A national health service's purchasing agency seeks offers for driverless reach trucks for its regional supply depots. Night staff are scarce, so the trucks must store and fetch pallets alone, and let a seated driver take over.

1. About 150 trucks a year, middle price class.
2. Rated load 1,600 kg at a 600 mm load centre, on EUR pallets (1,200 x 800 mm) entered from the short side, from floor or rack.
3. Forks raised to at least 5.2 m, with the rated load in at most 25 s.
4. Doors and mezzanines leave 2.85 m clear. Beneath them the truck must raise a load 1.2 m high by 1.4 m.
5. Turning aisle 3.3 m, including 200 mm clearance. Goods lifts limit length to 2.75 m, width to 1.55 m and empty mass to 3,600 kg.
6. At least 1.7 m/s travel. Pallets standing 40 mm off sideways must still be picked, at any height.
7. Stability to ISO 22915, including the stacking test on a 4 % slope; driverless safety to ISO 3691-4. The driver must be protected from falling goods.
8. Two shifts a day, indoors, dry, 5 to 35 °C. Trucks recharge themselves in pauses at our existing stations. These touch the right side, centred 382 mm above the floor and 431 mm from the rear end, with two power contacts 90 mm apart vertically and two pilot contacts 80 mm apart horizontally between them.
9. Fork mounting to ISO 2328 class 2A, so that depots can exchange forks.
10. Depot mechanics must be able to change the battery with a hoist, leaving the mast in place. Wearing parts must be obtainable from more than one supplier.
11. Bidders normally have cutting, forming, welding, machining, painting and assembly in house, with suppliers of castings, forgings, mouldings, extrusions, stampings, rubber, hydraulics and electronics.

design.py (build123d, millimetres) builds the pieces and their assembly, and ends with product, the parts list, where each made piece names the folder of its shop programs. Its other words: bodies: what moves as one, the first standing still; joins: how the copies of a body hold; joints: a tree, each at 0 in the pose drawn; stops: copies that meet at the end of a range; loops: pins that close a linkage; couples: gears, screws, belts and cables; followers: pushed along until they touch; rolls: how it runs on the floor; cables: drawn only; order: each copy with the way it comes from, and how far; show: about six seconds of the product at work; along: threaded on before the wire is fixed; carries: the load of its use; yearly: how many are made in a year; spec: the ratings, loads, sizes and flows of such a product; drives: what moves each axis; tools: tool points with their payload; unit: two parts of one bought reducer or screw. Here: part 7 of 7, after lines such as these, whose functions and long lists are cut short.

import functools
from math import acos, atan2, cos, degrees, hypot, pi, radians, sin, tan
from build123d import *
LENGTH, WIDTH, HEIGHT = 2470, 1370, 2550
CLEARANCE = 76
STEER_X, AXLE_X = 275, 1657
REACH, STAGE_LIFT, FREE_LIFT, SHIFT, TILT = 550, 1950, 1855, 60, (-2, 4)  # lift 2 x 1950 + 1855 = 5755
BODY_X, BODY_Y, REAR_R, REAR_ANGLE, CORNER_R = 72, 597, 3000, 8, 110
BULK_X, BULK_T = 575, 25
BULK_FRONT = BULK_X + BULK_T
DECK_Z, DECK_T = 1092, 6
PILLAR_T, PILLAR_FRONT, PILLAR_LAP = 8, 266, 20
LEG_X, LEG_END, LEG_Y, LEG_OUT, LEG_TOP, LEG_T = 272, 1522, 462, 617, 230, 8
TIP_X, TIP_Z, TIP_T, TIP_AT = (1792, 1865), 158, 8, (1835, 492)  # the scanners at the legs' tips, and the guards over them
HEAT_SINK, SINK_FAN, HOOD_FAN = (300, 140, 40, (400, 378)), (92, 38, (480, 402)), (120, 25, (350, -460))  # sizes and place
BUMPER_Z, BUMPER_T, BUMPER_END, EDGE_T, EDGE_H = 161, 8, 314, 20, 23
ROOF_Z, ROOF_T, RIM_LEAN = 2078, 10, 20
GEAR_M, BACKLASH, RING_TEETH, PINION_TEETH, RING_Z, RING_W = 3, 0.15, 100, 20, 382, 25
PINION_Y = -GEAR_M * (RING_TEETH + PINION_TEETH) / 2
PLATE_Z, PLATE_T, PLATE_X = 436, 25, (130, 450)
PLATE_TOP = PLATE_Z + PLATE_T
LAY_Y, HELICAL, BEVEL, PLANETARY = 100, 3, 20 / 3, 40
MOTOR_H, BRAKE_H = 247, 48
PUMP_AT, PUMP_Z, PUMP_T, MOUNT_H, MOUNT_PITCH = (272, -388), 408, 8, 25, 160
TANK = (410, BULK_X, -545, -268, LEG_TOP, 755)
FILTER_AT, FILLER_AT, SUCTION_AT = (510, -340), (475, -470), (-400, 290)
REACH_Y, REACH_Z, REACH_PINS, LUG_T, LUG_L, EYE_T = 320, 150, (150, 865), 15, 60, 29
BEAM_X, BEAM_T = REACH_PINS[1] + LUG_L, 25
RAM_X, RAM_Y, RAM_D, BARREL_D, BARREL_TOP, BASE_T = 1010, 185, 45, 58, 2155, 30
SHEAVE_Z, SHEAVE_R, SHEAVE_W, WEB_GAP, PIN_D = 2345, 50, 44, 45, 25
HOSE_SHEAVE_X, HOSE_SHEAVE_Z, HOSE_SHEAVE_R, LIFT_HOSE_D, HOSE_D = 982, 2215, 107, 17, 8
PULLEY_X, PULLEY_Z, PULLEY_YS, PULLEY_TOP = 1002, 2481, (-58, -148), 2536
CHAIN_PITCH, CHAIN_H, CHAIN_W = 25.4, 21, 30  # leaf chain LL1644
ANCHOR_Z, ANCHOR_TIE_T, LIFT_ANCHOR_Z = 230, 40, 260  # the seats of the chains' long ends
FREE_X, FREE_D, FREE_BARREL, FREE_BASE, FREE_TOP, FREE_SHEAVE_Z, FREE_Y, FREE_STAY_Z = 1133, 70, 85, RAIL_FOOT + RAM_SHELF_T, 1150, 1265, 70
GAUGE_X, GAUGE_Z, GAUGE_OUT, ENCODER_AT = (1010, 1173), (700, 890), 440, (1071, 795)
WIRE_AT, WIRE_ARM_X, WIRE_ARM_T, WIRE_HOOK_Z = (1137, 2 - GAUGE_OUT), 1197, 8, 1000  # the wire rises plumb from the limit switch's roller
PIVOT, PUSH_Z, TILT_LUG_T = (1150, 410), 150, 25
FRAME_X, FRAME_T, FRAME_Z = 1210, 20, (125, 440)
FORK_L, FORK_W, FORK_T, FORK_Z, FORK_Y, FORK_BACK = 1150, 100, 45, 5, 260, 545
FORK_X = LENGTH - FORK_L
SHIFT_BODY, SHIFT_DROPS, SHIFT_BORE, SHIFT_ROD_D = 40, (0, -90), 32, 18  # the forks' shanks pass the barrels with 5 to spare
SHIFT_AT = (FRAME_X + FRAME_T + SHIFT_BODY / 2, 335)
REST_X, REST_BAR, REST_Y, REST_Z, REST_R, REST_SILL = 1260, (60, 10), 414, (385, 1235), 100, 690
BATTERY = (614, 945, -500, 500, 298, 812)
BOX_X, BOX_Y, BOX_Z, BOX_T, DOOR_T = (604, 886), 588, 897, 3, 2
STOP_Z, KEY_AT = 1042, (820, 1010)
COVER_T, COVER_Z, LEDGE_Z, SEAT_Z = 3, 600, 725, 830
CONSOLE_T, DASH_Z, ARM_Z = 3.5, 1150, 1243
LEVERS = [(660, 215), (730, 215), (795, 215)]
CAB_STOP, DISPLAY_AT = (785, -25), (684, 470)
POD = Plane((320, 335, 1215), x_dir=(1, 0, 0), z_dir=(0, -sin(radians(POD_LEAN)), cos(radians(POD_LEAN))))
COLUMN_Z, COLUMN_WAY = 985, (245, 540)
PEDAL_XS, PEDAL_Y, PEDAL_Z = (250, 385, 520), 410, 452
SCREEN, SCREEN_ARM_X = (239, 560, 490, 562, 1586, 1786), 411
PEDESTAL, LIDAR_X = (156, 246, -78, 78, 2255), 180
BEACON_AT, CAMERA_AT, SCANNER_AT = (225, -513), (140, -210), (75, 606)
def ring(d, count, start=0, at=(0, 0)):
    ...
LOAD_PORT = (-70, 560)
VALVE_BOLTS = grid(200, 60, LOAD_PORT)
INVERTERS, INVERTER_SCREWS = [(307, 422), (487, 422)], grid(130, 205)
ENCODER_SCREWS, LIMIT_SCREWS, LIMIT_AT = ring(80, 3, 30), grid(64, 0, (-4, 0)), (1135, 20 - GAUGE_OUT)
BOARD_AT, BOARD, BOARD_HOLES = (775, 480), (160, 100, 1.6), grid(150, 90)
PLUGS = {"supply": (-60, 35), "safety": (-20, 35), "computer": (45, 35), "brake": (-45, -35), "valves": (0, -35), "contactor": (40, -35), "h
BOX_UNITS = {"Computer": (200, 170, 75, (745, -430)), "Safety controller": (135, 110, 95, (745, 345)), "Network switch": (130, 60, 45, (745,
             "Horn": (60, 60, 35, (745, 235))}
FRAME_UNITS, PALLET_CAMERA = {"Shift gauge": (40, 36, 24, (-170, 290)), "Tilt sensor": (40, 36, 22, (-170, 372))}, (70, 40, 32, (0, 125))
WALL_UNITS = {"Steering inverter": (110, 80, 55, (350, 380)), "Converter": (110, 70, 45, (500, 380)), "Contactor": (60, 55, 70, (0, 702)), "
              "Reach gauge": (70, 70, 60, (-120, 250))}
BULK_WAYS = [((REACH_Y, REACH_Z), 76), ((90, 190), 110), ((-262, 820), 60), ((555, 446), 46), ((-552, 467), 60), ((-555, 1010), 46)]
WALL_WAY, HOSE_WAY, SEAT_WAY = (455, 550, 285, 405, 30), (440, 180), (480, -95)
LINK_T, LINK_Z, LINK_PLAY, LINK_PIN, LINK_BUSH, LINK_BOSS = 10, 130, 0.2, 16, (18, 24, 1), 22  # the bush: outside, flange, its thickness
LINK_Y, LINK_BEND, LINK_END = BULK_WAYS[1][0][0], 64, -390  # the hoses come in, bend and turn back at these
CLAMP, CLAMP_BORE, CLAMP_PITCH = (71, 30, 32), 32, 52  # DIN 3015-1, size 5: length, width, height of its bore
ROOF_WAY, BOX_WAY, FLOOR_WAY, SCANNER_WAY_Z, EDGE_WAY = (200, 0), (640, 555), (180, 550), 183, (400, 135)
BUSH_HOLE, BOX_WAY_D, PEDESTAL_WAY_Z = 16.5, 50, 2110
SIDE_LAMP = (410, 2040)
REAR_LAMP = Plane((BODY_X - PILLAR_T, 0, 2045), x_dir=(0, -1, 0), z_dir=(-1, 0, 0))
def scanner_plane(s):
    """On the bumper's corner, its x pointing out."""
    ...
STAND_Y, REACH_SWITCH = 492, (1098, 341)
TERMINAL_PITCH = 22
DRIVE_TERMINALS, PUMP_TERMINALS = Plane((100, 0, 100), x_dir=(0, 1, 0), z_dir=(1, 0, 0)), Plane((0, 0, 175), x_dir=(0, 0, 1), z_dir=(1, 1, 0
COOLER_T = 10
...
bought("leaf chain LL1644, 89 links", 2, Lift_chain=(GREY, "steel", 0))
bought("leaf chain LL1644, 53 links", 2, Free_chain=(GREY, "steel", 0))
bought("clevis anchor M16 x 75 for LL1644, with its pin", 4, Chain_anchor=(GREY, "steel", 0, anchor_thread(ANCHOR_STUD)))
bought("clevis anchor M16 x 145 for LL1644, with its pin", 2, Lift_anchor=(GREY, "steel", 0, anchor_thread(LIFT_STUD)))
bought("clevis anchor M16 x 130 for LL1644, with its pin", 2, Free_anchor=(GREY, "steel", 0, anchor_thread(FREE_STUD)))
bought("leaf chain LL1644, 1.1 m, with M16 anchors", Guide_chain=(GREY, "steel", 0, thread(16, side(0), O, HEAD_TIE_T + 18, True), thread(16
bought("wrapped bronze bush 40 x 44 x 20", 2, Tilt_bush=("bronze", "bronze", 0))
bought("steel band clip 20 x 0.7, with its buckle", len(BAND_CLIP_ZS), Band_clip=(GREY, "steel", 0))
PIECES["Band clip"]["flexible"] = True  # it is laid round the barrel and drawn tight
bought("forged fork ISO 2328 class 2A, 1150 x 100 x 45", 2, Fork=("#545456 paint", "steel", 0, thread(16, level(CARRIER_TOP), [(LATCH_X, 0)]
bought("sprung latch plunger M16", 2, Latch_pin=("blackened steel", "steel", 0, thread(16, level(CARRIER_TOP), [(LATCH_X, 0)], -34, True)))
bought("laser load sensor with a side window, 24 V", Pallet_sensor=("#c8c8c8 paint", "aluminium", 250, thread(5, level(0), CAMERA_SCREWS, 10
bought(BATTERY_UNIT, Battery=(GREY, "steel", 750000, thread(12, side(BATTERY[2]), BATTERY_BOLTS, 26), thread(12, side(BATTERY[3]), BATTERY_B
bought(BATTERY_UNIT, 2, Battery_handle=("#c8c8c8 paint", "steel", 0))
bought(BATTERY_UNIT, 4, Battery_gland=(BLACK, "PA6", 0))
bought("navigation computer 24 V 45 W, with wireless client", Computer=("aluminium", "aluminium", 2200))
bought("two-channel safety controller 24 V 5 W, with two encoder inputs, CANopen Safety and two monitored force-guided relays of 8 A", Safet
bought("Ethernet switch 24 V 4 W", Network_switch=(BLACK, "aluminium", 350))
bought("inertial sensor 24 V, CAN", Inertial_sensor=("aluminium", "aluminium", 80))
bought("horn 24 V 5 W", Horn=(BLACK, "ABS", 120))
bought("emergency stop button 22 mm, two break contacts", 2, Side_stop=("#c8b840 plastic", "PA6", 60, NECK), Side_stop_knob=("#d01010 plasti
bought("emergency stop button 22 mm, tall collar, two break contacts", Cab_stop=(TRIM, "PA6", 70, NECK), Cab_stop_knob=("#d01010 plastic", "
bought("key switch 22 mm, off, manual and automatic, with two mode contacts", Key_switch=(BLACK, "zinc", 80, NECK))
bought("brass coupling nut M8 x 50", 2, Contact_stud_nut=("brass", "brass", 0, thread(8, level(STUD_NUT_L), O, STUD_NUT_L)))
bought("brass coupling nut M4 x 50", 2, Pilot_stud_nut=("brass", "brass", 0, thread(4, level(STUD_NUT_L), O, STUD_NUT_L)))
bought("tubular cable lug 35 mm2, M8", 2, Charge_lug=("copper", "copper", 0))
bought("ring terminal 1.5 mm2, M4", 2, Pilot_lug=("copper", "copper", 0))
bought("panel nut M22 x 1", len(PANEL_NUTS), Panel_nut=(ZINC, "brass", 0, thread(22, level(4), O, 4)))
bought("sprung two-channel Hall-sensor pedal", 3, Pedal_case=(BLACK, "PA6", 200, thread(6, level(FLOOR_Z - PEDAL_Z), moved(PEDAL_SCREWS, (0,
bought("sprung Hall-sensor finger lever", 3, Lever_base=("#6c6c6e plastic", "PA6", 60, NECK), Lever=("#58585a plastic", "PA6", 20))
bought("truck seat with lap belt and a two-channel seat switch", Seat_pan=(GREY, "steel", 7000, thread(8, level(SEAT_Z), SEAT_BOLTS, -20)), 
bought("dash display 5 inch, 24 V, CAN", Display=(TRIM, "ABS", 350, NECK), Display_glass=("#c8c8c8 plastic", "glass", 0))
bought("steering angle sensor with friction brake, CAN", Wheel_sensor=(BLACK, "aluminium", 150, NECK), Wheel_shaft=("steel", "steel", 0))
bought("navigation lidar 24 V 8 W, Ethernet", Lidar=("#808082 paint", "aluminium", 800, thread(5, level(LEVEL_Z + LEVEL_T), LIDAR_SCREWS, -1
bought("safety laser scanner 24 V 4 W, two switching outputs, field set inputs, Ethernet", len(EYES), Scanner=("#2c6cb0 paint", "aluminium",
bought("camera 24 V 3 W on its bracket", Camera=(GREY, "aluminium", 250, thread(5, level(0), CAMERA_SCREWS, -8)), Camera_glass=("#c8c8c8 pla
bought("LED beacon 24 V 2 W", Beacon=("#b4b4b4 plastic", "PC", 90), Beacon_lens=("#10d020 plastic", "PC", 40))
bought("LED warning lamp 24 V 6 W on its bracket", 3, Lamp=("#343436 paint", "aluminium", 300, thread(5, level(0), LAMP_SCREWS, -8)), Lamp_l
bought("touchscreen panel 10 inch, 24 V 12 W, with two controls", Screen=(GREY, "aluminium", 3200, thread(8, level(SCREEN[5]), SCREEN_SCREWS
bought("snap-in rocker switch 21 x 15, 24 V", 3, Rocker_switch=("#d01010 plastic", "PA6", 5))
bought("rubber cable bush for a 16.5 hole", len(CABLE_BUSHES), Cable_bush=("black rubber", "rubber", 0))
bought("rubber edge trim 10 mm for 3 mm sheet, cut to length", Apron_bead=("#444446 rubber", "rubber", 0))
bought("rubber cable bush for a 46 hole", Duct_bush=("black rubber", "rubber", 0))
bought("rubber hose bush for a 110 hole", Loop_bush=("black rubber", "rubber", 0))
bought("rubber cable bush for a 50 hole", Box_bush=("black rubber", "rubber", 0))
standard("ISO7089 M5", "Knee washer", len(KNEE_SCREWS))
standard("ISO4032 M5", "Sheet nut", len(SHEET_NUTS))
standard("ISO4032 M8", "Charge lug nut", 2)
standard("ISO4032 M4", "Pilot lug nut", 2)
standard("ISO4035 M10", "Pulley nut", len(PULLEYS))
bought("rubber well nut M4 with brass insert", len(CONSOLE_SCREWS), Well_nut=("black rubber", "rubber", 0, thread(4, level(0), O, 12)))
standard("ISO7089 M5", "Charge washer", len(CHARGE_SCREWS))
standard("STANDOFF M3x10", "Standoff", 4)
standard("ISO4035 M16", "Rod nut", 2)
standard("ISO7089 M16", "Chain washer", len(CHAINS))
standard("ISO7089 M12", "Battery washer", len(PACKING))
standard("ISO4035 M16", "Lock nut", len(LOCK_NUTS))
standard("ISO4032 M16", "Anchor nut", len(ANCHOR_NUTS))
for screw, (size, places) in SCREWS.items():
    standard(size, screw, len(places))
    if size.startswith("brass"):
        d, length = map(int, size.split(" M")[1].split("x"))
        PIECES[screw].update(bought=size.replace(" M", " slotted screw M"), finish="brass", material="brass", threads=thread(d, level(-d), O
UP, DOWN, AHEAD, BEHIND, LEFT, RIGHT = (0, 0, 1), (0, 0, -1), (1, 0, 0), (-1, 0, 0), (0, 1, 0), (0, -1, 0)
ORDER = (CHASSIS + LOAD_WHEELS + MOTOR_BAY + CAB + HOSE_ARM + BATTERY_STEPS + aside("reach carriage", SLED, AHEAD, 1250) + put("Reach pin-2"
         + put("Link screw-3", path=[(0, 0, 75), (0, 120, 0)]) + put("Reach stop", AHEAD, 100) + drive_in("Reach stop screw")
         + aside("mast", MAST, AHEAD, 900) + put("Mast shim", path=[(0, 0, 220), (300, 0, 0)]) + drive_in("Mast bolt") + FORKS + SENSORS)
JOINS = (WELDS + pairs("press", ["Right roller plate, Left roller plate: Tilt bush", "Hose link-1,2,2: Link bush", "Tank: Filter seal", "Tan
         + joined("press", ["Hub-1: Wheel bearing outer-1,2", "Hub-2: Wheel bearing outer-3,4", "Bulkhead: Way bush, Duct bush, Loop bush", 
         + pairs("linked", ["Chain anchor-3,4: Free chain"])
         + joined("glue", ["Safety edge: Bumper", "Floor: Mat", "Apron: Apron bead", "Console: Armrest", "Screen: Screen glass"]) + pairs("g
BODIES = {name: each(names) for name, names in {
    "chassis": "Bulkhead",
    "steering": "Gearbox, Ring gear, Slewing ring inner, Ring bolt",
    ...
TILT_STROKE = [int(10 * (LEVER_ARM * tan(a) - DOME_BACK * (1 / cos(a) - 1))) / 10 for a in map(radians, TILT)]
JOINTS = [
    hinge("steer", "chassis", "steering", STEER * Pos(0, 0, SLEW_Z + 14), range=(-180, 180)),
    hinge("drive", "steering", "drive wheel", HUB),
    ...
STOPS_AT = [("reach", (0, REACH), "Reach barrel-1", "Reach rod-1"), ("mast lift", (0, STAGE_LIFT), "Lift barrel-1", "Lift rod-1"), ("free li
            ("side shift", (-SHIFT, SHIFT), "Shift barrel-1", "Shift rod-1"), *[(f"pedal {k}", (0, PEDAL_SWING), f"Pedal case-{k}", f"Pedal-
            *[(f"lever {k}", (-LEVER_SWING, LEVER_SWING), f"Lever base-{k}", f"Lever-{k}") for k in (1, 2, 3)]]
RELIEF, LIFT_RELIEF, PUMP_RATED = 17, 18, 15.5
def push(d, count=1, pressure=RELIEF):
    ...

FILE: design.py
def run(d, finish, *way):
    """A cable or hose through corners, which are rounded to 4 d or to a fourth number; a body's name stands before the corners that it carries."""
    corners, radii, body = [], [], "chassis"
    for item in way:
        if isinstance(item, str):
            body = item
        else:
            corners.append((body, Vector(*item[:3])))
            radii.append(item[3] if len(item) > 3 else 4 * d)
    legs = [b - a for (_, a), (_, b) in zip(corners, corners[1:])]
    turns = [0] + [tan(radians(a.get_angle(b)) / 2) for a, b in zip(legs, legs[1:])] + [0]
    room = [leg.length / (turns[k] + turns[k + 1] + 1e-9) for k, leg in enumerate(legs)]
    through = []
    for k, leg in enumerate(legs):
        for end, sign in ((k, 1), (k + 1, -1)):
            at = corners[end][1] + leg.normalized() * sign * turns[end] * min(radii[end], *room[max(end - 1, 0):end + 1])
            if not through or (at - Vector(through[-1][1])).length > 1:
                through.append([corners[end][0], [round(v, 1) for v in at], [round(v, 4) for v in leg.normalized()]])
    return {"d": d, "finish": finish, "through": through}


def wall_socket(name, k):
    length, _, height, (y, z) = WALL_UNITS[name]
    return (BULK_FRONT + height + 8 if name == "Reach gauge" else BULK_X - height - 8, y + k * length / 4, z)


def frame_socket(name, k):
    length, _, height, (y, z) = FRAME_UNITS[name]
    return (FRAME_X + FRAME_T + height + 8, y + k * length / 4, z)


def lug_end(terminal, d):
    """Out of a cable lug's barrel."""
    return [tuple((terminal * Pos(u, 0, STUD_NUT_L + 0.7 * d)).position) for u in (3.3 * d, 3.3 * d + 20 * (d > 4) + 8)]


def box_socket(name, k):
    """Down onto a socket from under the deck."""
    length, _, height, (x, y) = BOX_UNITS[name]
    return [(x + k * length / 4, y, BOX_RUN), (x + k * length / 4, y, BOX_FLOOR + height + 8)]


def board_plug(x, y):
    return [(BOARD_AT[0] + x, BOARD_AT[1] + y, BOX_RUN), (BOARD_AT[0] + x, BOARD_AT[1] + y, BOARD_Z + BOARD[2])]


def stud(inverter, k):
    return (INVERTERS[inverter][0] + 26 * k, INVERTERS[inverter][1] - 65, LEG_TOP + COOLER_T + 76)


LANES = ring(36, 17) + ring(13, 3)  # the leads' places in the duct; the three thick ones lie in the middle


def up_duct(lane):
    """Through the bulkhead, up the duct, into the electronics box."""
    (a, b), (y, z) = LANES[lane], BULK_WAYS[3][0]
    return [(BOX_WAY[0] - b, y + a, z + b, 40 - b), (BOX_WAY[0] - b, y + a, BOX_RUN)]


def from_left(lane, x):
    """Along the left panel, under the floor, and on up the duct."""
    (a, b), (y, z) = LANES[lane], BULK_WAYS[3][0]
    return [(x, y + a, z + b), *up_duct(lane)]


def from_bay(lane, top):
    """Down from the height top, between the left wall and the floor, and on up the duct."""
    (a, b), (y, z) = LANES[lane], BULK_WAYS[3][0]
    x = 474 - a
    return [(x, 75 + b, top), (x, 75 + b, z + b + 11), (x, 330, z + b + 11), (x, y + a, z + b, 45 + a), *up_duct(lane)]


def from_below(lane, y, foot):
    """Up behind the bulkhead from the height foot, and on as from the bay."""
    _, (x, _, z), *onward = from_bay(lane, foot)
    return [(532, y, foot), (532, y, z), (x, 170, z), *onward]


def round_rear(s, lane, z):
    """From a rear corner of the body to the duct; from the right, along the drive plate's rear edge, above what the steering sweeps."""
    x = PLATE_X[0] - 5
    return [(180, -520, z), (x, -400, z), (x, 400, z)] * (s < 0) + from_left(lane, 180 + 3 * lane)


def along_leg(s):
    """From a forward scanner through its shoe's slot, under the track, into the leg and over its bar."""
    low, high, y = CLEARANCE + LEG_T / 2, LEG_TOP - LEG_T - 4, TIP_AT[1]
    return [(x, s * y, z) for x, y, z in ((TIP_AT[0] - 25, y, 89), (1794, y, low), (1560, y, low), (1500, 532, low), (1420, 545, high), (230, 545, high))]


def motor_leads(d, inverter, motor, way):
    """Three single cores, from an inverter's studs through the left wall's window, one above the other, and up to a motor's terminals."""
    ends = [[tuple((motor * Pos(k * TERMINAL_PITCH, 0, out)).position) for out in (20 + 2 * d, 0)] for k in (-1, 0, 1)]
    return [run(d, POWER, stud(inverter, k), *way(k), *ends[1 - k]) for k in (-1, 0, 1)]


def by_hose_arm(d, finish, at, before, after):
    """A line that the hose arm's clamps hold at a place in their bore (to the left, up), between its corners on the chassis and those beyond the reach carriage's beam."""
    (u, v), half = at, CLAMP[1] / 2
    held = [(body, place * Pos(-u, along, v)) for body, place in zip(("chassis", "rear link", "rear link", "front link", "front link", "outer stage"), CLAMPS) for along in (-half, half)]
    held[6:6] = [(body, CLAMPS[k] * Pos(-LINK_BEND, s * half, s * LINK_STEP / 4) * Rot(0, 0, s * 45) * Pos(LINK_BEND - u, 0, v)) for body, k, s in (("rear link", 2, 1), ("front link", 3, -1))]
    arm = [[body, [round(c, 1) for c in place.position], [round(c, 4) for c in place.y_axis.direction]] for body, place in held]
    (_, y, first), last = arm[0][1], arm[-1][1][2]
    return {"d": d, "finish": finish, "through": run(d, finish, *before(y, first), arm[0][1])["through"][:-1] + arm + run(d, finish, "outer stage", arm[-1][1], *after(y, last))["through"][1:]}


def groove(wheel, k, d):
    """Where a line lies on a pulley: along its axis, and from it."""
    a, b, root = wheel[3][k]
    return (a + b) / 2, root + d / 2 + 0.2


def over_mast(k, d, foot, end):
    """Up the outer stage from the height foot, over the hose sheave, and down the inner stage to the height end, where it turns through the foot tie."""
    along, r = groove(HOSE_SHEAVE, k, d)
    x, top = HOSE_SHEAVE_X + 0.5 + along, HOSE_SHEAVE_Z + r
    return [(x, -r, foot), "middle stage", (x, -r, top, r), (x, r, top, r), "inner stage", (x, r, end, min(4 * d, 60))]


def over_head(d, foot, end):
    """The mast's lead has the head's pulley to itself; it runs ahead of the hose sheave."""
    x, y, r = PULLEY_X + 34, PULLEY_YS[0], groove(PULLEY, 0, d)[1]
    return [(x, y - r, foot), "middle stage", (x, y - r, PULLEY_Z + r, r), (x, y + r, PULLEY_Z + r, r), "inner stage", (x, y, end)]


def over_crosshead(s, k, d, foot, end):
    """Up the inner stage from the height foot, over the free ram's pulley on the side s, down to the selector valve's side at the height end."""
    along, r = groove(HOSE_PULLEY, k, d)
    x, y, top = SELECTOR_SCREWS[0][0] + 2, s * (FREE_Y + SHEAVE_W / 2 + 0.5 + along), FREE_SHEAVE_Z + r
    return [(FREE_X - r, y, foot), "free ram", (FREE_X - r, y, top, r), (FREE_X + r, y, top, r), "fork carriage", (FREE_X + r, y, end + 40), (x, y, end), (x, s * SELECTOR[2], end)]


def chain_line(chain, *bodies):
    """A chain's pitch line, which follows the stages as the chain runs over its sheave."""
    place, short, _, links, *_ = chain
    at = lambda u, v: tuple((place * Pos(u, v)).position)
    return run(14, GREY, bodies[0], at(-SHEAVE_R, ANCHOR_EYE - short), bodies[1], at(-SHEAVE_R, SHEAVE_R), at(SHEAVE_R, SHEAVE_R), bodies[2], at(SHEAVE_R, -links * CHAIN_PITCH))


def valve_port(k):
    return (BULK_X - 35, VALVE_BOLTS[0][0] + 16 + 42 * k, VALVE_BOLTS[0][1] - 33)


def up_pillar():
    """From the box along the right wall, up the pillar, under the roof's rear edge."""
    return [(700, -555, 1010), (235, -570, 1010), (235, -580, 2040), (110, -440, 2045), (110, -100, 2045)]


IN_POD = [[(0, 4, -30), (0, 4, -42)], *[[(x, y + v, -11), (x, y + v, -34)] for x, y in SWITCHES for v in (-5, 5)], [(0, -4, -30), (0, -4, -42)]]  # terminals, and the way down from each
BOX_RUN, GLAND_TOP, ROOF_RUN = 1050, BATTERY[5] + 29, ROOF_Z - ROOF_T - 22
RED, POWER, LEAD, HOSE = "red rubber", "orange rubber", "black rubber", "black rubber"
JUNCTION_SOCKET = (PEDESTAL[1] - 11 - JUNCTION[2], JUNCTION[0] / 4, JUNCTION_AT[1])
FROM_JUNCTION = [JUNCTION_SOCKET, (185, 10, 2195), (195, 5, ROOF_RUN)]
WIRE_Z = GAUGE_Z[1] + 76  # where the height gauge's wire meets the limit switch's roller
GAUGE_SOCKET, ENCODER_LID = (1040, -380, GAUGE_Z[0]), PLATE_TOP + MOTOR_H + BRAKE_H + 9
LIFT_HOSE_X = HOSE_SHEAVE_X + 0.5 + groove(HOSE_SHEAVE, 0, LIFT_HOSE_D)[0]
SHIFT_PORTS = [(20, 1250, 90), (-20, 1260, 225)]  # y at the selector valve; x and y at the cylinders

# Rails:  48 V, 480 A with every motor at its rating, 260 A rms in use, 920 A for seconds: battery (key switch > its main relay) > 500 A fuse > 600 A main contactor with precharge resistor > inverters; 95 mm2 leads.
#         35 mm2 from the charging plates' studs, and a wire from each pilot plate, to the battery's charge relay
#         24 V, 16 A: converter, fed through the 15 A branch fuse > both fans, and interface board (15 A fuse) > computer, safety controller, sensors, lamps, horn, screen. Neither rail is tied to the frame.
# Drive motor 160 A, 390 A peak: inverter (550 A), three single cores of 50 mm2. Pump motor 290 A, 500 A peak: inverter (550 A), three single cores of 70 mm2. All are fine-stranded, for 125 C.
#         Steering motor 21 A, 42 A peak: steering inverter (50 A), whose lead also carries its encoder's pairs
# Brake 24 V 1.9 A, contactor coil 0.5 A, five valve coils 1 A each (lift, lower, way A, way B, reach or carriage), three at most at a time: the interface board's outputs, a MOSFET each; RS-485 to the computer.
#         Their supply runs through a 7.5 A fuse and the safety controller's two force-guided relays in series; Zener diodes let brake and contactor drop fast
# Safety controller, each on two channels: stop buttons, safety edge, corner and tip scanners, the contactor's mirror contact, the key's mode, seat switch, dead-man pedal (the rearmost),
#         speed and direction (encoder on the brake), steering angle (encoder on the steering motor), and by CANopen Safety lift height, reach and lift pressure. A trip drops contactor, valves and brake; a welded contact bars the next start.
#         It allows automatic travel only with the seat empty, and manual travel only with seat and dead-man pedal pressed. It picks the scanners' fields by speed, direction and steering angle; they shrink for a pallet only under 0.3 m/s.
#         Above the free lift or reached out it allows 0.3 m/s, and otherwise no more speed than gives 0.1 g in the steered turn. The lift stops at 110 % of the rated load, and above the free lift at the rated load
# Motor encoder: its inverter. Inverters, side shift gauge, the switches of mast and reach, tilt sensor, selector valve, pallet sensor and camera, inertial sensor, wheel with the rocker switches, pedals, levers, display,
#         battery, safety controller: CAN, to the computer, which keeps within those limits and stops the lowering when the chains go slack. The mast's lead carries the pairs of both buses
# Lidar, upper scanner, camera, screen, beacon, lamps: roof junction, one hybrid cable to the network switch
# Plugs, hose fittings and the ties that hold cables and hoses to the frame are not drawn
CABLES = [
    run(18, RED, (*GLANDS[2], GLAND_TOP), (785, -455, 886), (690, -273, 872), (620, -273, 835), (570, -273, 805), (535, -255, 772), (512, -205, 722), wall_socket("Fuse", -1)),
    run(18, RED, wall_socket("Fuse", 1), (490, -90, 704), wall_socket("Contactor", -1)),
    run(18, RED, wall_socket("Contactor", 1), (462, 70, 690), (466, 85, 330), (466, 285, 330), stud(1, -2)),
    run(18, LEAD, (*GLANDS[3], GLAND_TOP), (830, -455, 886), (700, -251, 880), (620, -251, 835), (545, -251, 790), (490, -205, 765), (490, -205, 470), (508, -190, 315), (508, 270, 315), stud(1, 2)),
    *[run(18, finish, stud(1, k), (stud(1, k)[0], y, near), (stud(0, k)[0], y, far), stud(0, k)) for finish, k, y, near, far in ((RED, -2, 420, 313, 313), (LEAD, 2, 447, 325, 342))],
    *motor_leads(14, 0, MOTOR * Location(DRIVE_TERMINALS), lambda k: [(stud(0, k)[0] + 20, 303, 360 - 16 * k), (486, 303, 365 - 16 * k), (486, -TERMINAL_PITCH * k, 365 - 16 * k), (486, -TERMINAL_PITCH * k, PLATE_TOP + DRIVE_TERMINALS.origin.Z)]),
    *motor_leads(16, 1, PUMP_MOTOR * Location(PUMP_TERMINALS), lambda k: [(stud(1, k)[0], 335, 316), (486, 275, 314 - 17 * k), (486, -123 - 18 * k, 314 - 17 * k), (486, -123 - 18 * k, 608 - TERMINAL_PITCH * k)]),
    run(6, RED, stud(1, -2), (450, 374, 378), wall_socket("Steering inverter", 1)),
    run(6, LEAD, stud(1, 2), (490, 368, 330), (485, 380, 376), wall_socket("Steering inverter", 1)),
    run(10, POWER, wall_socket("Steering inverter", -1), (508, 280, 375), (508, -66, 375), (484, -66, 490), (STEER_X + 42, PINION_Y + 5, 545)),
    run(8, RED, wall_socket("Fuse", 1), (490, -110, 690), (490, 60, 610), (507, 75, 395), (505, 300, 396), (495, 440, 385), wall_socket("Converter", -1)),
    run(8, LEAD, stud(1, 2), (497, 400, 330), (485, 465, 372), wall_socket("Converter", -1)),
    *[run(12, finish, *lug_end(CHARGE_TERMINALS[1 - n], 8), (540, -560 + k, 462), (622, -560 + k, 464), (612, -565 + k, 882), (*GLANDS[n], 882), (*GLANDS[n], GLAND_TOP)) for finish, k, n in ((RED, 7, 0), (LEAD, -7, 1))],
    *[run(3, LEAD, *lug_end(terminal, 4), (485, -551, 400), (570, -549, 456 + 4 * k), (605 + 4 * k, -546, 468), (605 + 4 * k, -546, 868), (*GLANDS[k], 868), (*GLANDS[k], GLAND_TOP)) for k, terminal in enumerate(PILOT_TERMINALS)],
    run(4, LEAD, (KEY_AT[0], BOX_Y - 38, KEY_AT[1]), (KEY_AT[0], 520, KEY_AT[1]), (*up_duct(4)[1][:2], KEY_AT[1]), (*up_duct(4)[1][:2], 880), (612, 530, 858), (612, 440, 858), (BOX_WAY[0], -440, 858), (*GLANDS[0], 858), (*GLANDS[0], GLAND_TOP)),
    run(4, LEAD, (KEY_AT[0], BOX_Y - 38, KEY_AT[1] + 6), (KEY_AT[0], 500, KEY_AT[1] + 6), (800, 420, BOX_RUN), *box_socket("Safety controller", 1)),
    run(4, LEAD, (*SEAT_WAY, SEAT_Z), (*SEAT_WAY, 780), (484, 40, 770), *from_bay(12, 660), *box_socket("Safety controller", -1)),
    run(4, LEAD, (PEDAL_XS[0] + 20, PEDAL_Y + 20, PEDAL_Z), (310, PEDAL_Y + 20, PEDAL_Z), *from_left(16, 310), *box_socket("Safety controller", -1)),
    run(5, LEAD, (STEER_X + 26, 15, ENCODER_LID), (425, 62, 765), *from_bay(6, 690), *box_socket("Safety controller", -1)),
    run(5, LEAD, (STEER_X + 28, PINION_Y, PLATE_TOP + 237), (410, -140, 700), (445, 60, 740), *from_bay(7, 690), *box_socket("Safety controller", -1)),
    run(4, LEAD, wall_socket("Converter", 1), (508, 535, 375), (520, 548, 335), (572, 500, 325), (572, 440, 300), (572, 440, 170), (SINK_FAN[2][0] + SINK_FAN[0] / 2, 440, 170)),
    run(4, LEAD, wall_socket("Converter", 1), (458, 490, 390), (458, 300, 443), (458, 112, 443), (450, 105, 580), (440, 40, 660), (440, -120, 680), (430, -250, 790), (430, -420, 810), (HOOD_FAN[2][0] + HOOD_FAN[0] / 2, -420, 810)),
    run(5, LEAD, (BULK_X - 112, *LOAD_PORT), (BULK_X - 135, *LOAD_PORT), (440, -50, 590), (470, 40, 590), *from_bay(11, 560), *box_socket("Safety controller", -1)),
    *[run(5, LEAD, *along_leg(s), *round_rear(s, lane, 451), *box_socket("Safety controller", 1)) for s, lane in zip(SIDES, (2, 1))],
    run(4, LEAD, *box_socket("Horn", 1)[::-1], *board_plug(*PLUGS["horn"])),
    run(9, LEAD, wall_socket("Converter", 1), (440, 520, 380), *from_left(17, 440), *board_plug(*PLUGS["supply"])),
    run(10, LEAD, (BULK_X - 50, 45, 560), (BULK_X - 60, 65, 555), *from_bay(19, 540), *board_plug(*PLUGS["valves"])),
    run(7, LEAD, (STEER_X + 30, 0, ENCODER_LID), (440, 50, 770), *from_bay(18, 700), *board_plug(*PLUGS["brake"])),
    run(5, LEAD, (STEER_X + 29, 8, ENCODER_LID), (432, 58, 756), (458, 100, 680), (464, 105, 470), (464, 300, 470), (430, 340, 410), (330, 460, 375), (INVERTERS[0][0] + 12, INVERTERS[0][1] + 60, 345), (INVERTERS[0][0] + 12, INVERTERS[0][1] + 60, 318)),
    run(5, LEAD, wall_socket("Steering inverter", 1), (480, 385, 385), (INVERTERS[1][0], INVERTERS[1][1] + 60, 356), (INVERTERS[1][0], INVERTERS[1][1] + 60, 318)),
    run(5, LEAD, (*GLANDS[1], GLAND_TOP), (*GLANDS[1], 864), (626, -430, 864), (612, 440, 866), (612, 530, 866), (*up_duct(5)[1][:2], 885), up_duct(5)[1], *box_socket("Computer", -1)),
    run(5, LEAD, wall_socket("Contactor", 1), (480, 60, 720), *from_bay(8, 670), *board_plug(*PLUGS["contactor"])),
    run(6, LEAD, (*INVERTERS[0][:1], INVERTERS[0][1] + 60, 318), (INVERTERS[0][0], INVERTERS[0][1] + 60, 345), (INVERTERS[1][0] - 10, INVERTERS[1][1] + 60, 345), (INVERTERS[1][0] - 10, INVERTERS[1][1] + 60, 318)),
    run(6, LEAD, (INVERTERS[1][0] + 10, INVERTERS[1][1] + 60, 318), (INVERTERS[1][0] + 10, INVERTERS[1][1] + 60, 350), (420, 550, 365), *from_left(13, 420), *box_socket("Computer", -1)),
    run(5, LEAD, wall_socket("Reach gauge", 1), (690, -95, 245), (670, 85, 228), *from_below(10, 85, 228), *box_socket("Safety controller", -1)),
    run(5, LEAD, (REACH_SWITCH[0], -STAND_Y - 10, REACH_SWITCH[1]), (REACH_SWITCH[0], -STAND_Y - 30, REACH_SWITCH[1]), (1060, -STAND_Y - 40, 250), (1000, -452, 250), (700, -448, 250), (695, -150, 245), wall_socket("Reach gauge", -1)),
    *[run(6, LEAD, *[tuple(scanner_plane(s).from_local_coords((-u, 0, SCANNER_WAY_Z - BUMPER_Z))) for u in (25, 130)], *round_rear(s, lane, 443), *box_socket("Safety controller", 1)) for s, lane in zip(SIDES, (3, 0))],
    run(5, LEAD, (EDGE_T, EDGE_WAY[0], 143), (50, *EDGE_WAY), (113, *EDGE_WAY), (113, EDGE_WAY[0], 415), (135, 515, 422), *from_left(14, 220), *box_socket("Safety controller", 1)),
    *[run(6, LEAD, (BOX_MID, s * (BOX_Y - 38), STOP_Z), (BOX_MID, s * 450, STOP_Z), *box_socket("Safety controller", -1)) for s in SIDES],
    run(6, LEAD, (*CAB_STOP, ARM_Z - 40), (*CAB_STOP, BOX_RUN), *box_socket("Safety controller", 1)),
    run(8, LEAD, *box_socket("Safety controller", -1)[::-1], *board_plug(*PLUGS["safety"])),
    run(8, LEAD, *box_socket("Computer", 1)[::-1], *board_plug(*PLUGS["computer"])),
    *[run(6, LEAD, *box_socket("Computer", 1)[::-1], *box_socket(name, 1)) for name in ("Network switch", "Inertial sensor", "Safety controller")],
    run(6, LEAD, *box_socket("Computer", -1)[::-1], (*DISPLAY_AT, BOX_RUN), (*DISPLAY_AT, DASH_Z - 25)),
    *[run(4, LEAD, (*a, DASH_Z - 25), (*a, DECK_Z + 14), (*b, DECK_Z + 14), (*b, DASH_Z - 25)) for a, b in zip([DISPLAY_AT] + LEVERS, LEVERS)],
    *[run(5, LEAD, (a + 20, PEDAL_Y - 30, PEDAL_Z), (b - 20, PEDAL_Y - 30, PEDAL_Z)) for a, b in zip(PEDAL_XS, PEDAL_XS[1:])],
    run(5, LEAD, (PEDAL_XS[2] - 20, PEDAL_Y, PEDAL_Z - 20), (440, PEDAL_Y, PEDAL_Z - 22), *from_left(15, 440), *box_socket("Computer", -1)),
    run(6, LEAD, tuple(POD.from_local_coords((-4, 0, -30))), tuple(POD.from_local_coords((-25, 15, -48))), tuple(POD.from_local_coords((-60, 50, -48))), (250, 490, 1110), (*COLUMN_WAY, 1020), (*COLUMN_WAY, 930), (*FLOOR_WAY, 860), (*FLOOR_WAY, 440), (190, PEDAL_Y, 440), (PEDAL_XS[0] - 20, PEDAL_Y, 445)),
    *[run(2, LEAD, *[tuple(POD.from_local_coords(at)) for at in a + b[::-1]]) for a, b in zip(IN_POD[::2], IN_POD[1::2])],
    run(12, LEAD, *box_socket("Network switch", -1)[::-1], (800, -555, BOX_RUN - 30), *up_pillar(), (200, -10, 2035), (195, -12, 2160), (JUNCTION_SOCKET[0], -JUNCTION_SOCKET[1], JUNCTION_SOCKET[2])),
    run(6, LEAD, JUNCTION_SOCKET, (LIDAR_X + 5, 5, 2205), (LIDAR_X + 10, 0, LEVEL_Z + LEVEL_T)),
    run(5, LEAD, JUNCTION_SOCKET, (180, 5, 2190), (185, 0, PEDESTAL_WAY_Z), (133, 0, PEDESTAL_WAY_Z), tuple(TILT_EYE.from_local_coords((-8, 0, 0)))),
    run(5, LEAD, *FROM_JUNCTION, (*CAMERA_AT, ROOF_RUN), (*CAMERA_AT, ROOF_Z)),
    run(5, LEAD, *FROM_JUNCTION, (*BEACON_AT, ROOF_RUN), (*BEACON_AT, ROOF_Z)),
    run(5, LEAD, *FROM_JUNCTION, (BODY_X - PILLAR_T, 0, REAR_LAMP.origin.Z)),
    *[run(5, LEAD, *FROM_JUNCTION, (265, s * 110, ROOF_RUN + 14), (345, s * 565, ROOF_RUN + 14), (SIDE_LAMP[0], s * 570, SIDE_LAMP[1]), (SIDE_LAMP[0], s * (BODY_Y + PILLAR_T), SIDE_LAMP[1])) for s in SIDES],
    run(6, LEAD, *FROM_JUNCTION, (265, 110, ROOF_RUN + 12), (345, 565, ROOF_RUN + 12), (SCREEN_ARM_X - 10, 566, 2010), (SCREEN_ARM_X, 560, SCREEN[5])),
    by_hose_arm(6, LEAD, (0, 10), lambda y, z: [*box_socket("Safety controller", -1)[::-1], *from_below(9, 100, 240)[::-1], (545, y, z + 20), (BULK_X + 15, y, z)],
                lambda y, z: [(972, y, z), (965, y, 300), (965, -270, 320), (1000, -280, 600), (*GAUGE_SOCKET[:2], 660), GAUGE_SOCKET]),
    run(4, LEAD, "outer stage", (SWITCH_BRACKET[0] - 10, *HOME_SWITCH), (*HOME_WAY, HOME_SWITCH[1]), (*HOME_WAY, 2150), (960, RAM_Y, 2040), (976, RAM_Y, 1950), (976, RAM_Y, 340), (965, 140, 312), (965, -265, 332), (995, -280, 610),
        (*GAUGE_SOCKET[:2], 665), GAUGE_SOCKET),
    run(4, LEAD, "outer stage", (ENCODER_AT[0] - 7, -GAUGE_OUT - 32, ENCODER_AT[1] + 27), (ENCODER_AT[0] - 20, -GAUGE_OUT - 20, ENCODER_AT[1] + 68), (ENCODER_AT[0] - 20, -GAUGE_OUT, ENCODER_AT[1] + 68)),
    run(4, LEAD, "outer stage", (LIMIT_AT[0] - 24, LIMIT_AT[1], GAUGE_Z[1] + 12), (GAUGE_X[0] - 8, -400, GAUGE_Z[1] + 8), (GAUGE_X[0] - 6, -380, 680), (*GAUGE_SOCKET[:2], 680), GAUGE_SOCKET),
    run(4, LEAD, "outer stage", GAUGE_SOCKET, (*GAUGE_SOCKET[:2], 670), (990, -275, 620), (958, -260, 345), (958, -78, 345), (1036, -78, 345), *over_head(4, 390, 290), (1078, -62, 290), *over_crosshead(-1, 1, 4, 320, 274)),
    run(4, LEAD, "fork carriage", (1203, -15, ANCHOR_Z + SELECTOR_H), (1203, -15, 465), "carrier", (1230, -35, 500), (1250, -250, 660), (FORK_EYE_AT[0], FORK_EYE_AT[1] + 40, REST_SILL - 33)),
    run(4, LEAD, "fork carriage", (1212, -15, ANCHOR_Z + SELECTOR_H), (1212, -15, 310), "tilt frame", (1240, -80, 310), (1266, -140, 296), frame_socket("Shift gauge", 1)),
    run(4, LEAD, "tilt frame", frame_socket("Shift gauge", -1), (1267, -180, 300), (1267, -180, 362), frame_socket("Tilt sensor", -1)),
    run(4, LEAD, "fork carriage", (SELECTOR[1], 0, 238), (1237, 0, 232), "tilt frame", (1238, -100, 205), "carrier", (1268, -100, 198), (1286, 0, 198), (1291, 0, PALLET_CAMERA[3][1] + PALLET_CAMERA[1] / 2)),
    # The three gauges' wires, which their drums pay out
    run(1.5, "steel", "outer stage", (1160, WIRE_AT[1], GAUGE_Z[1]), (*WIRE_AT, WIRE_Z - 1.5, 10), "fork carriage", (*WIRE_AT, WIRE_HOOK_Z + WIRE_ARM_T / 2)),
    run(1.5, "steel", "tilt frame", (1250, -190, 290), "carrier", (1250, -CARRIER_POST, 290)),
    run(1.5, "steel", (BULK_FRONT + WALL_UNITS["Reach gauge"][2], -120, 268), "outer stage", (BEAM_X, -120, 268)),
    # Hoses are thermoplastic and bend to 3.5 times their diameter; the lift hose has a bore of 10.
    # Suction, pressure, return; reach out and in; lift, teed to the second cylinder and to the free lift, whose larger ram rises first; two lines to the selector valve; from it, tilt, and side shift, teed to both cylinders
    run(30, HOSE, (TANK[0] - 14, *SUCTION_AT), (350, PUMP_AT[1], 305), (PUMP_AT[0] + 42, PUMP_AT[1], 330)),
    run(18, HOSE, (PUMP_AT[0], PUMP_AT[1] + 62, PUMP_Z - 55), (PUMP_AT[0] + 5, -270, PUMP_Z - 52), (335, -272, 480), (420, -235, 540), (BULK_X - 70, -170, 560)),
    run(18, HOSE, (530, -185, 590), (505, -235, 640), (500, -235, 780), (FILTER_AT[0] - 8, FILTER_AT[1] + 44, 785)),
    run(11, HOSE, valve_port(4), (*valve_port(4)[:2], 420), (540, 190, 260), (HOSE_WAY[0] + 5, 205, HOSE_WAY[1]), (HOSE_WAY[0] - 5, 276, HOSE_WAY[1] + 2), (260, 276, 195), (222, 300, 215), (222, REACH_Y, REACH_Z + 30)),
    run(11, HOSE, valve_port(3), (*valve_port(3)[:2], 420), (552, 122, 330), (535, 122, 208), (700, 122, 208), (795, 220, REACH_Z), (795, REACH_Y - 30, REACH_Z)),
    by_hose_arm(LIFT_HOSE_D, HOSE, (0, -6.5), lambda y, z: [valve_port(2), (*valve_port(2)[:2], 400), (512, valve_port(2)[1], z, 62), (512, y, z, 62)],
                lambda y, z: [(LIFT_HOSE_X, y, z, 62), *over_mast(0, LIFT_HOSE_D, z, 170), (1096, 94, 170), (FREE_X - 17, 39, 175)]),
    run(LIFT_HOSE_D, HOSE, "outer stage", (RAM_X - 20, RAM_Y - 21, 130), (RAM_X - 20, 21 - RAM_Y, 130)),
    run(LIFT_HOSE_D, HOSE, "outer stage", (LIFT_HOSE_X, 0, CLAMPS[-1].position.Z - 6.5), (RAM_X - 20, 0, 130)),

    *[by_hose_arm(HOSE_D, HOSE, (8.5 * s, 4), lambda y, z: [valve_port(k), (*valve_port(k)[:2], 300), (538 - 5 * s, valve_port(k)[1], 190), (538 - 5 * s, y, z + 14), (BULK_X, y, z)],
                  lambda y, z: [(975 + 6 * s, y, z), (1017 + 6 * s, -15, 195), *over_mast(k + 1, HOSE_D, 195, end), *[(1082, 102, end)] * (s < 0), *over_crosshead(s, 0, HOSE_D, end, 262)])
      for k, end, s in ((0, 197, -1), (1, 207, 1))],
    *[run(HOSE_D, HOSE, "fork carriage", (1201, s * SELECTOR[2], 242), (1201, s * 116, 242), (1116, s * 116, 242), (1116, s * 116, PUSH_Z + 1 + TILT_W / 2)) for s in SIDES],
    *[run(HOSE_D, HOSE, "fork carriage", (SELECTOR[1], port, 268), "tilt frame", (x - 13, port + 4, 273), (x, port + 35, 285), (x, y, 285), (x, y, SHIFT_AT[1] - SHIFT_BODY / 2)) for port, x, y in SHIFT_PORTS],
    *[run(HOSE_D, HOSE, "tilt frame", (x, y, SHIFT_AT[1] - SHIFT_BODY / 2), (x, y, SHIFT_AT[1] + SHIFT_DROPS[1] + SHIFT_BODY / 2)) for _, x, y in SHIFT_PORTS],
    *[chain_line(chain, "outer stage", "middle stage", "inner stage") for chain in CHAINS[:2]],
    *[chain_line(chain, "inner stage", "free ram", "fork carriage") for chain in CHAINS[2:]],
]

product = {
    "name": "Autonomous reach truck, 1,600 kg",
    "yearly": 150,
    "pieces": PIECES,
    "bodies": BODIES,
    "joins": JOINS,
    "joints": JOINTS,
    "stops": [{"joint": joint, "at": end, "between": [a, b]} for joint, ends, a, b in STOPS_AT for end in ends],
    "loops": [{"between": ["front link", "outer stage"], "at": tuple((LINK_SEATS[2] * Pos(0, 0, LINK_T / 2)).position), "axis": UP}],
    "couples": [
        {"follows": "pinion", "drive": "steer", "ratio": -RING_TEETH / PINION_TEETH, "between": ["Pinion-1", "Ring gear-1"]},
        {"follows": "steering rotor", "drive": "pinion", "ratio": PLANETARY, "between": ["Steering rotor-1", "Steering output-1"], "unit": True},
        {"follows": "lay shaft", "drive": "drive", "ratio": BEVEL, "between": ["Lay shaft-1", "Gear output-1"], "unit": True},
        {"follows": "drive rotor", "drive": "lay shaft", "ratio": -HELICAL, "between": ["Gear input-1", "Lay shaft-1"], "unit": True},
        {"follows": "inner stage", "drive": "mast lift", "ratio": 1, "cable": True},
        {"follows": "fork carriage", "drive": "free lift", "ratio": 2, "cable": True}],
    "followers": [{"joint": "tilt", "between": ["Push pad-1", "Tilt plunger-1"], "toward": -1},
                  {"joint": "left tilt ram", "between": ["Tilt plunger-2", "Push pad-2"], "toward": 1}],
    "rolls": {"along": AHEAD, "wheels": [["drive", "Drive tyre-1"], ["right wheel", "Load tyre-1"], ["left wheel", "Load tyre-2"]]},
    "drives": [
        {"joint": "drive", "by": ["Drive stator-1", "Drive rotor-1"], "rated": 535, "peak": 1300, "speed": 668, "brake": True, "with": "steer"},
        {"joint": "steer", "by": ["Steering motor-1", "Steering rotor-1"], "rated": 410, "peak": 820, "speed": 90},
        {"joint": "pump", "by": ["Pump stator-1", "Pump rotor-1"], "rated": 52, "peak": 90, "speed": 12000},
        {"joint": "reach", "by": ["Reach barrel-1", "Reach rod-1"], "rated": 12000, "peak": push(50) - push(30), "speed": 150, "brake": True},
        {"joint": "mast lift", "by": ["Lift barrel-1", "Lift rod-1"], "rated": push(RAM_D, 2, PUMP_RATED), "peak": push(RAM_D, 2, LIFT_RELIEF), "speed": 160, "brake": True},
        {"joint": "free lift", "by": ["Free barrel-1", "Free rod-1"], "rated": push(FREE_D, 1, PUMP_RATED), "peak": push(FREE_D, 1, LIFT_RELIEF), "speed": 160, "brake": True},
        # Both tilt rams push, on one oil line, and the forks' weight brings them back; the two shift cylinders share their lines too. One of each pair is listed with the force of both
        {"joint": "right tilt ram", "by": ["Right tilt block-1", "Tilt plunger-1"], "rated": push(TILT_RAM_D, 2), "peak": push(TILT_RAM_D, 2), "speed": 14, "brake": True},
        {"joint": "side shift", "by": ["Shift barrel-1", "Shift rod-1"], "rated": push(SHIFT_BORE, 2) - push(SHIFT_ROD_D, 2), "peak": push(SHIFT_BORE, 2), "speed": 50, "brake": True}],
    "tools": [{"on": "Fork-1", "at": (FORK_X + 600, 0, FORK_Z + FORK_T), "payload_kg": 1600}],
    "carries": [{"on": ["Fork-1", "Fork-2"], "newtons": 15700}, {"on": ["Seat cushion-1"], "newtons": 1000}],
    "cables": CABLES,
    "order": ORDER,
    "show": [{"move": {"steer": 60}, "seconds": 0.7}, {"move": {"steer": 0}, "seconds": 0.7}, {"move": {"roll": 600, "free lift": FREE_LIFT / 2}, "seconds": 1.5}, {"move": {"mast lift": STAGE_LIFT}, "seconds": 1.5},
             {"move": {"reach": REACH, "side shift": 50}, "seconds": 1}, {"move": {"right tilt ram": TILT_STROKE[1]}, "seconds": 0.5}, {"move": {"reach": 0, "side shift": 0}, "seconds": 1},
             {"move": {"mast lift": 0}, "seconds": 1.2}, {"move": {"free lift": 0, "right tilt ram": 0, "roll": 0}, "seconds": 1.2}],
    "spec": {"size": [LENGTH, WIDTH, HEIGHT], "volts": 48,
             "grams": 3200000},
}
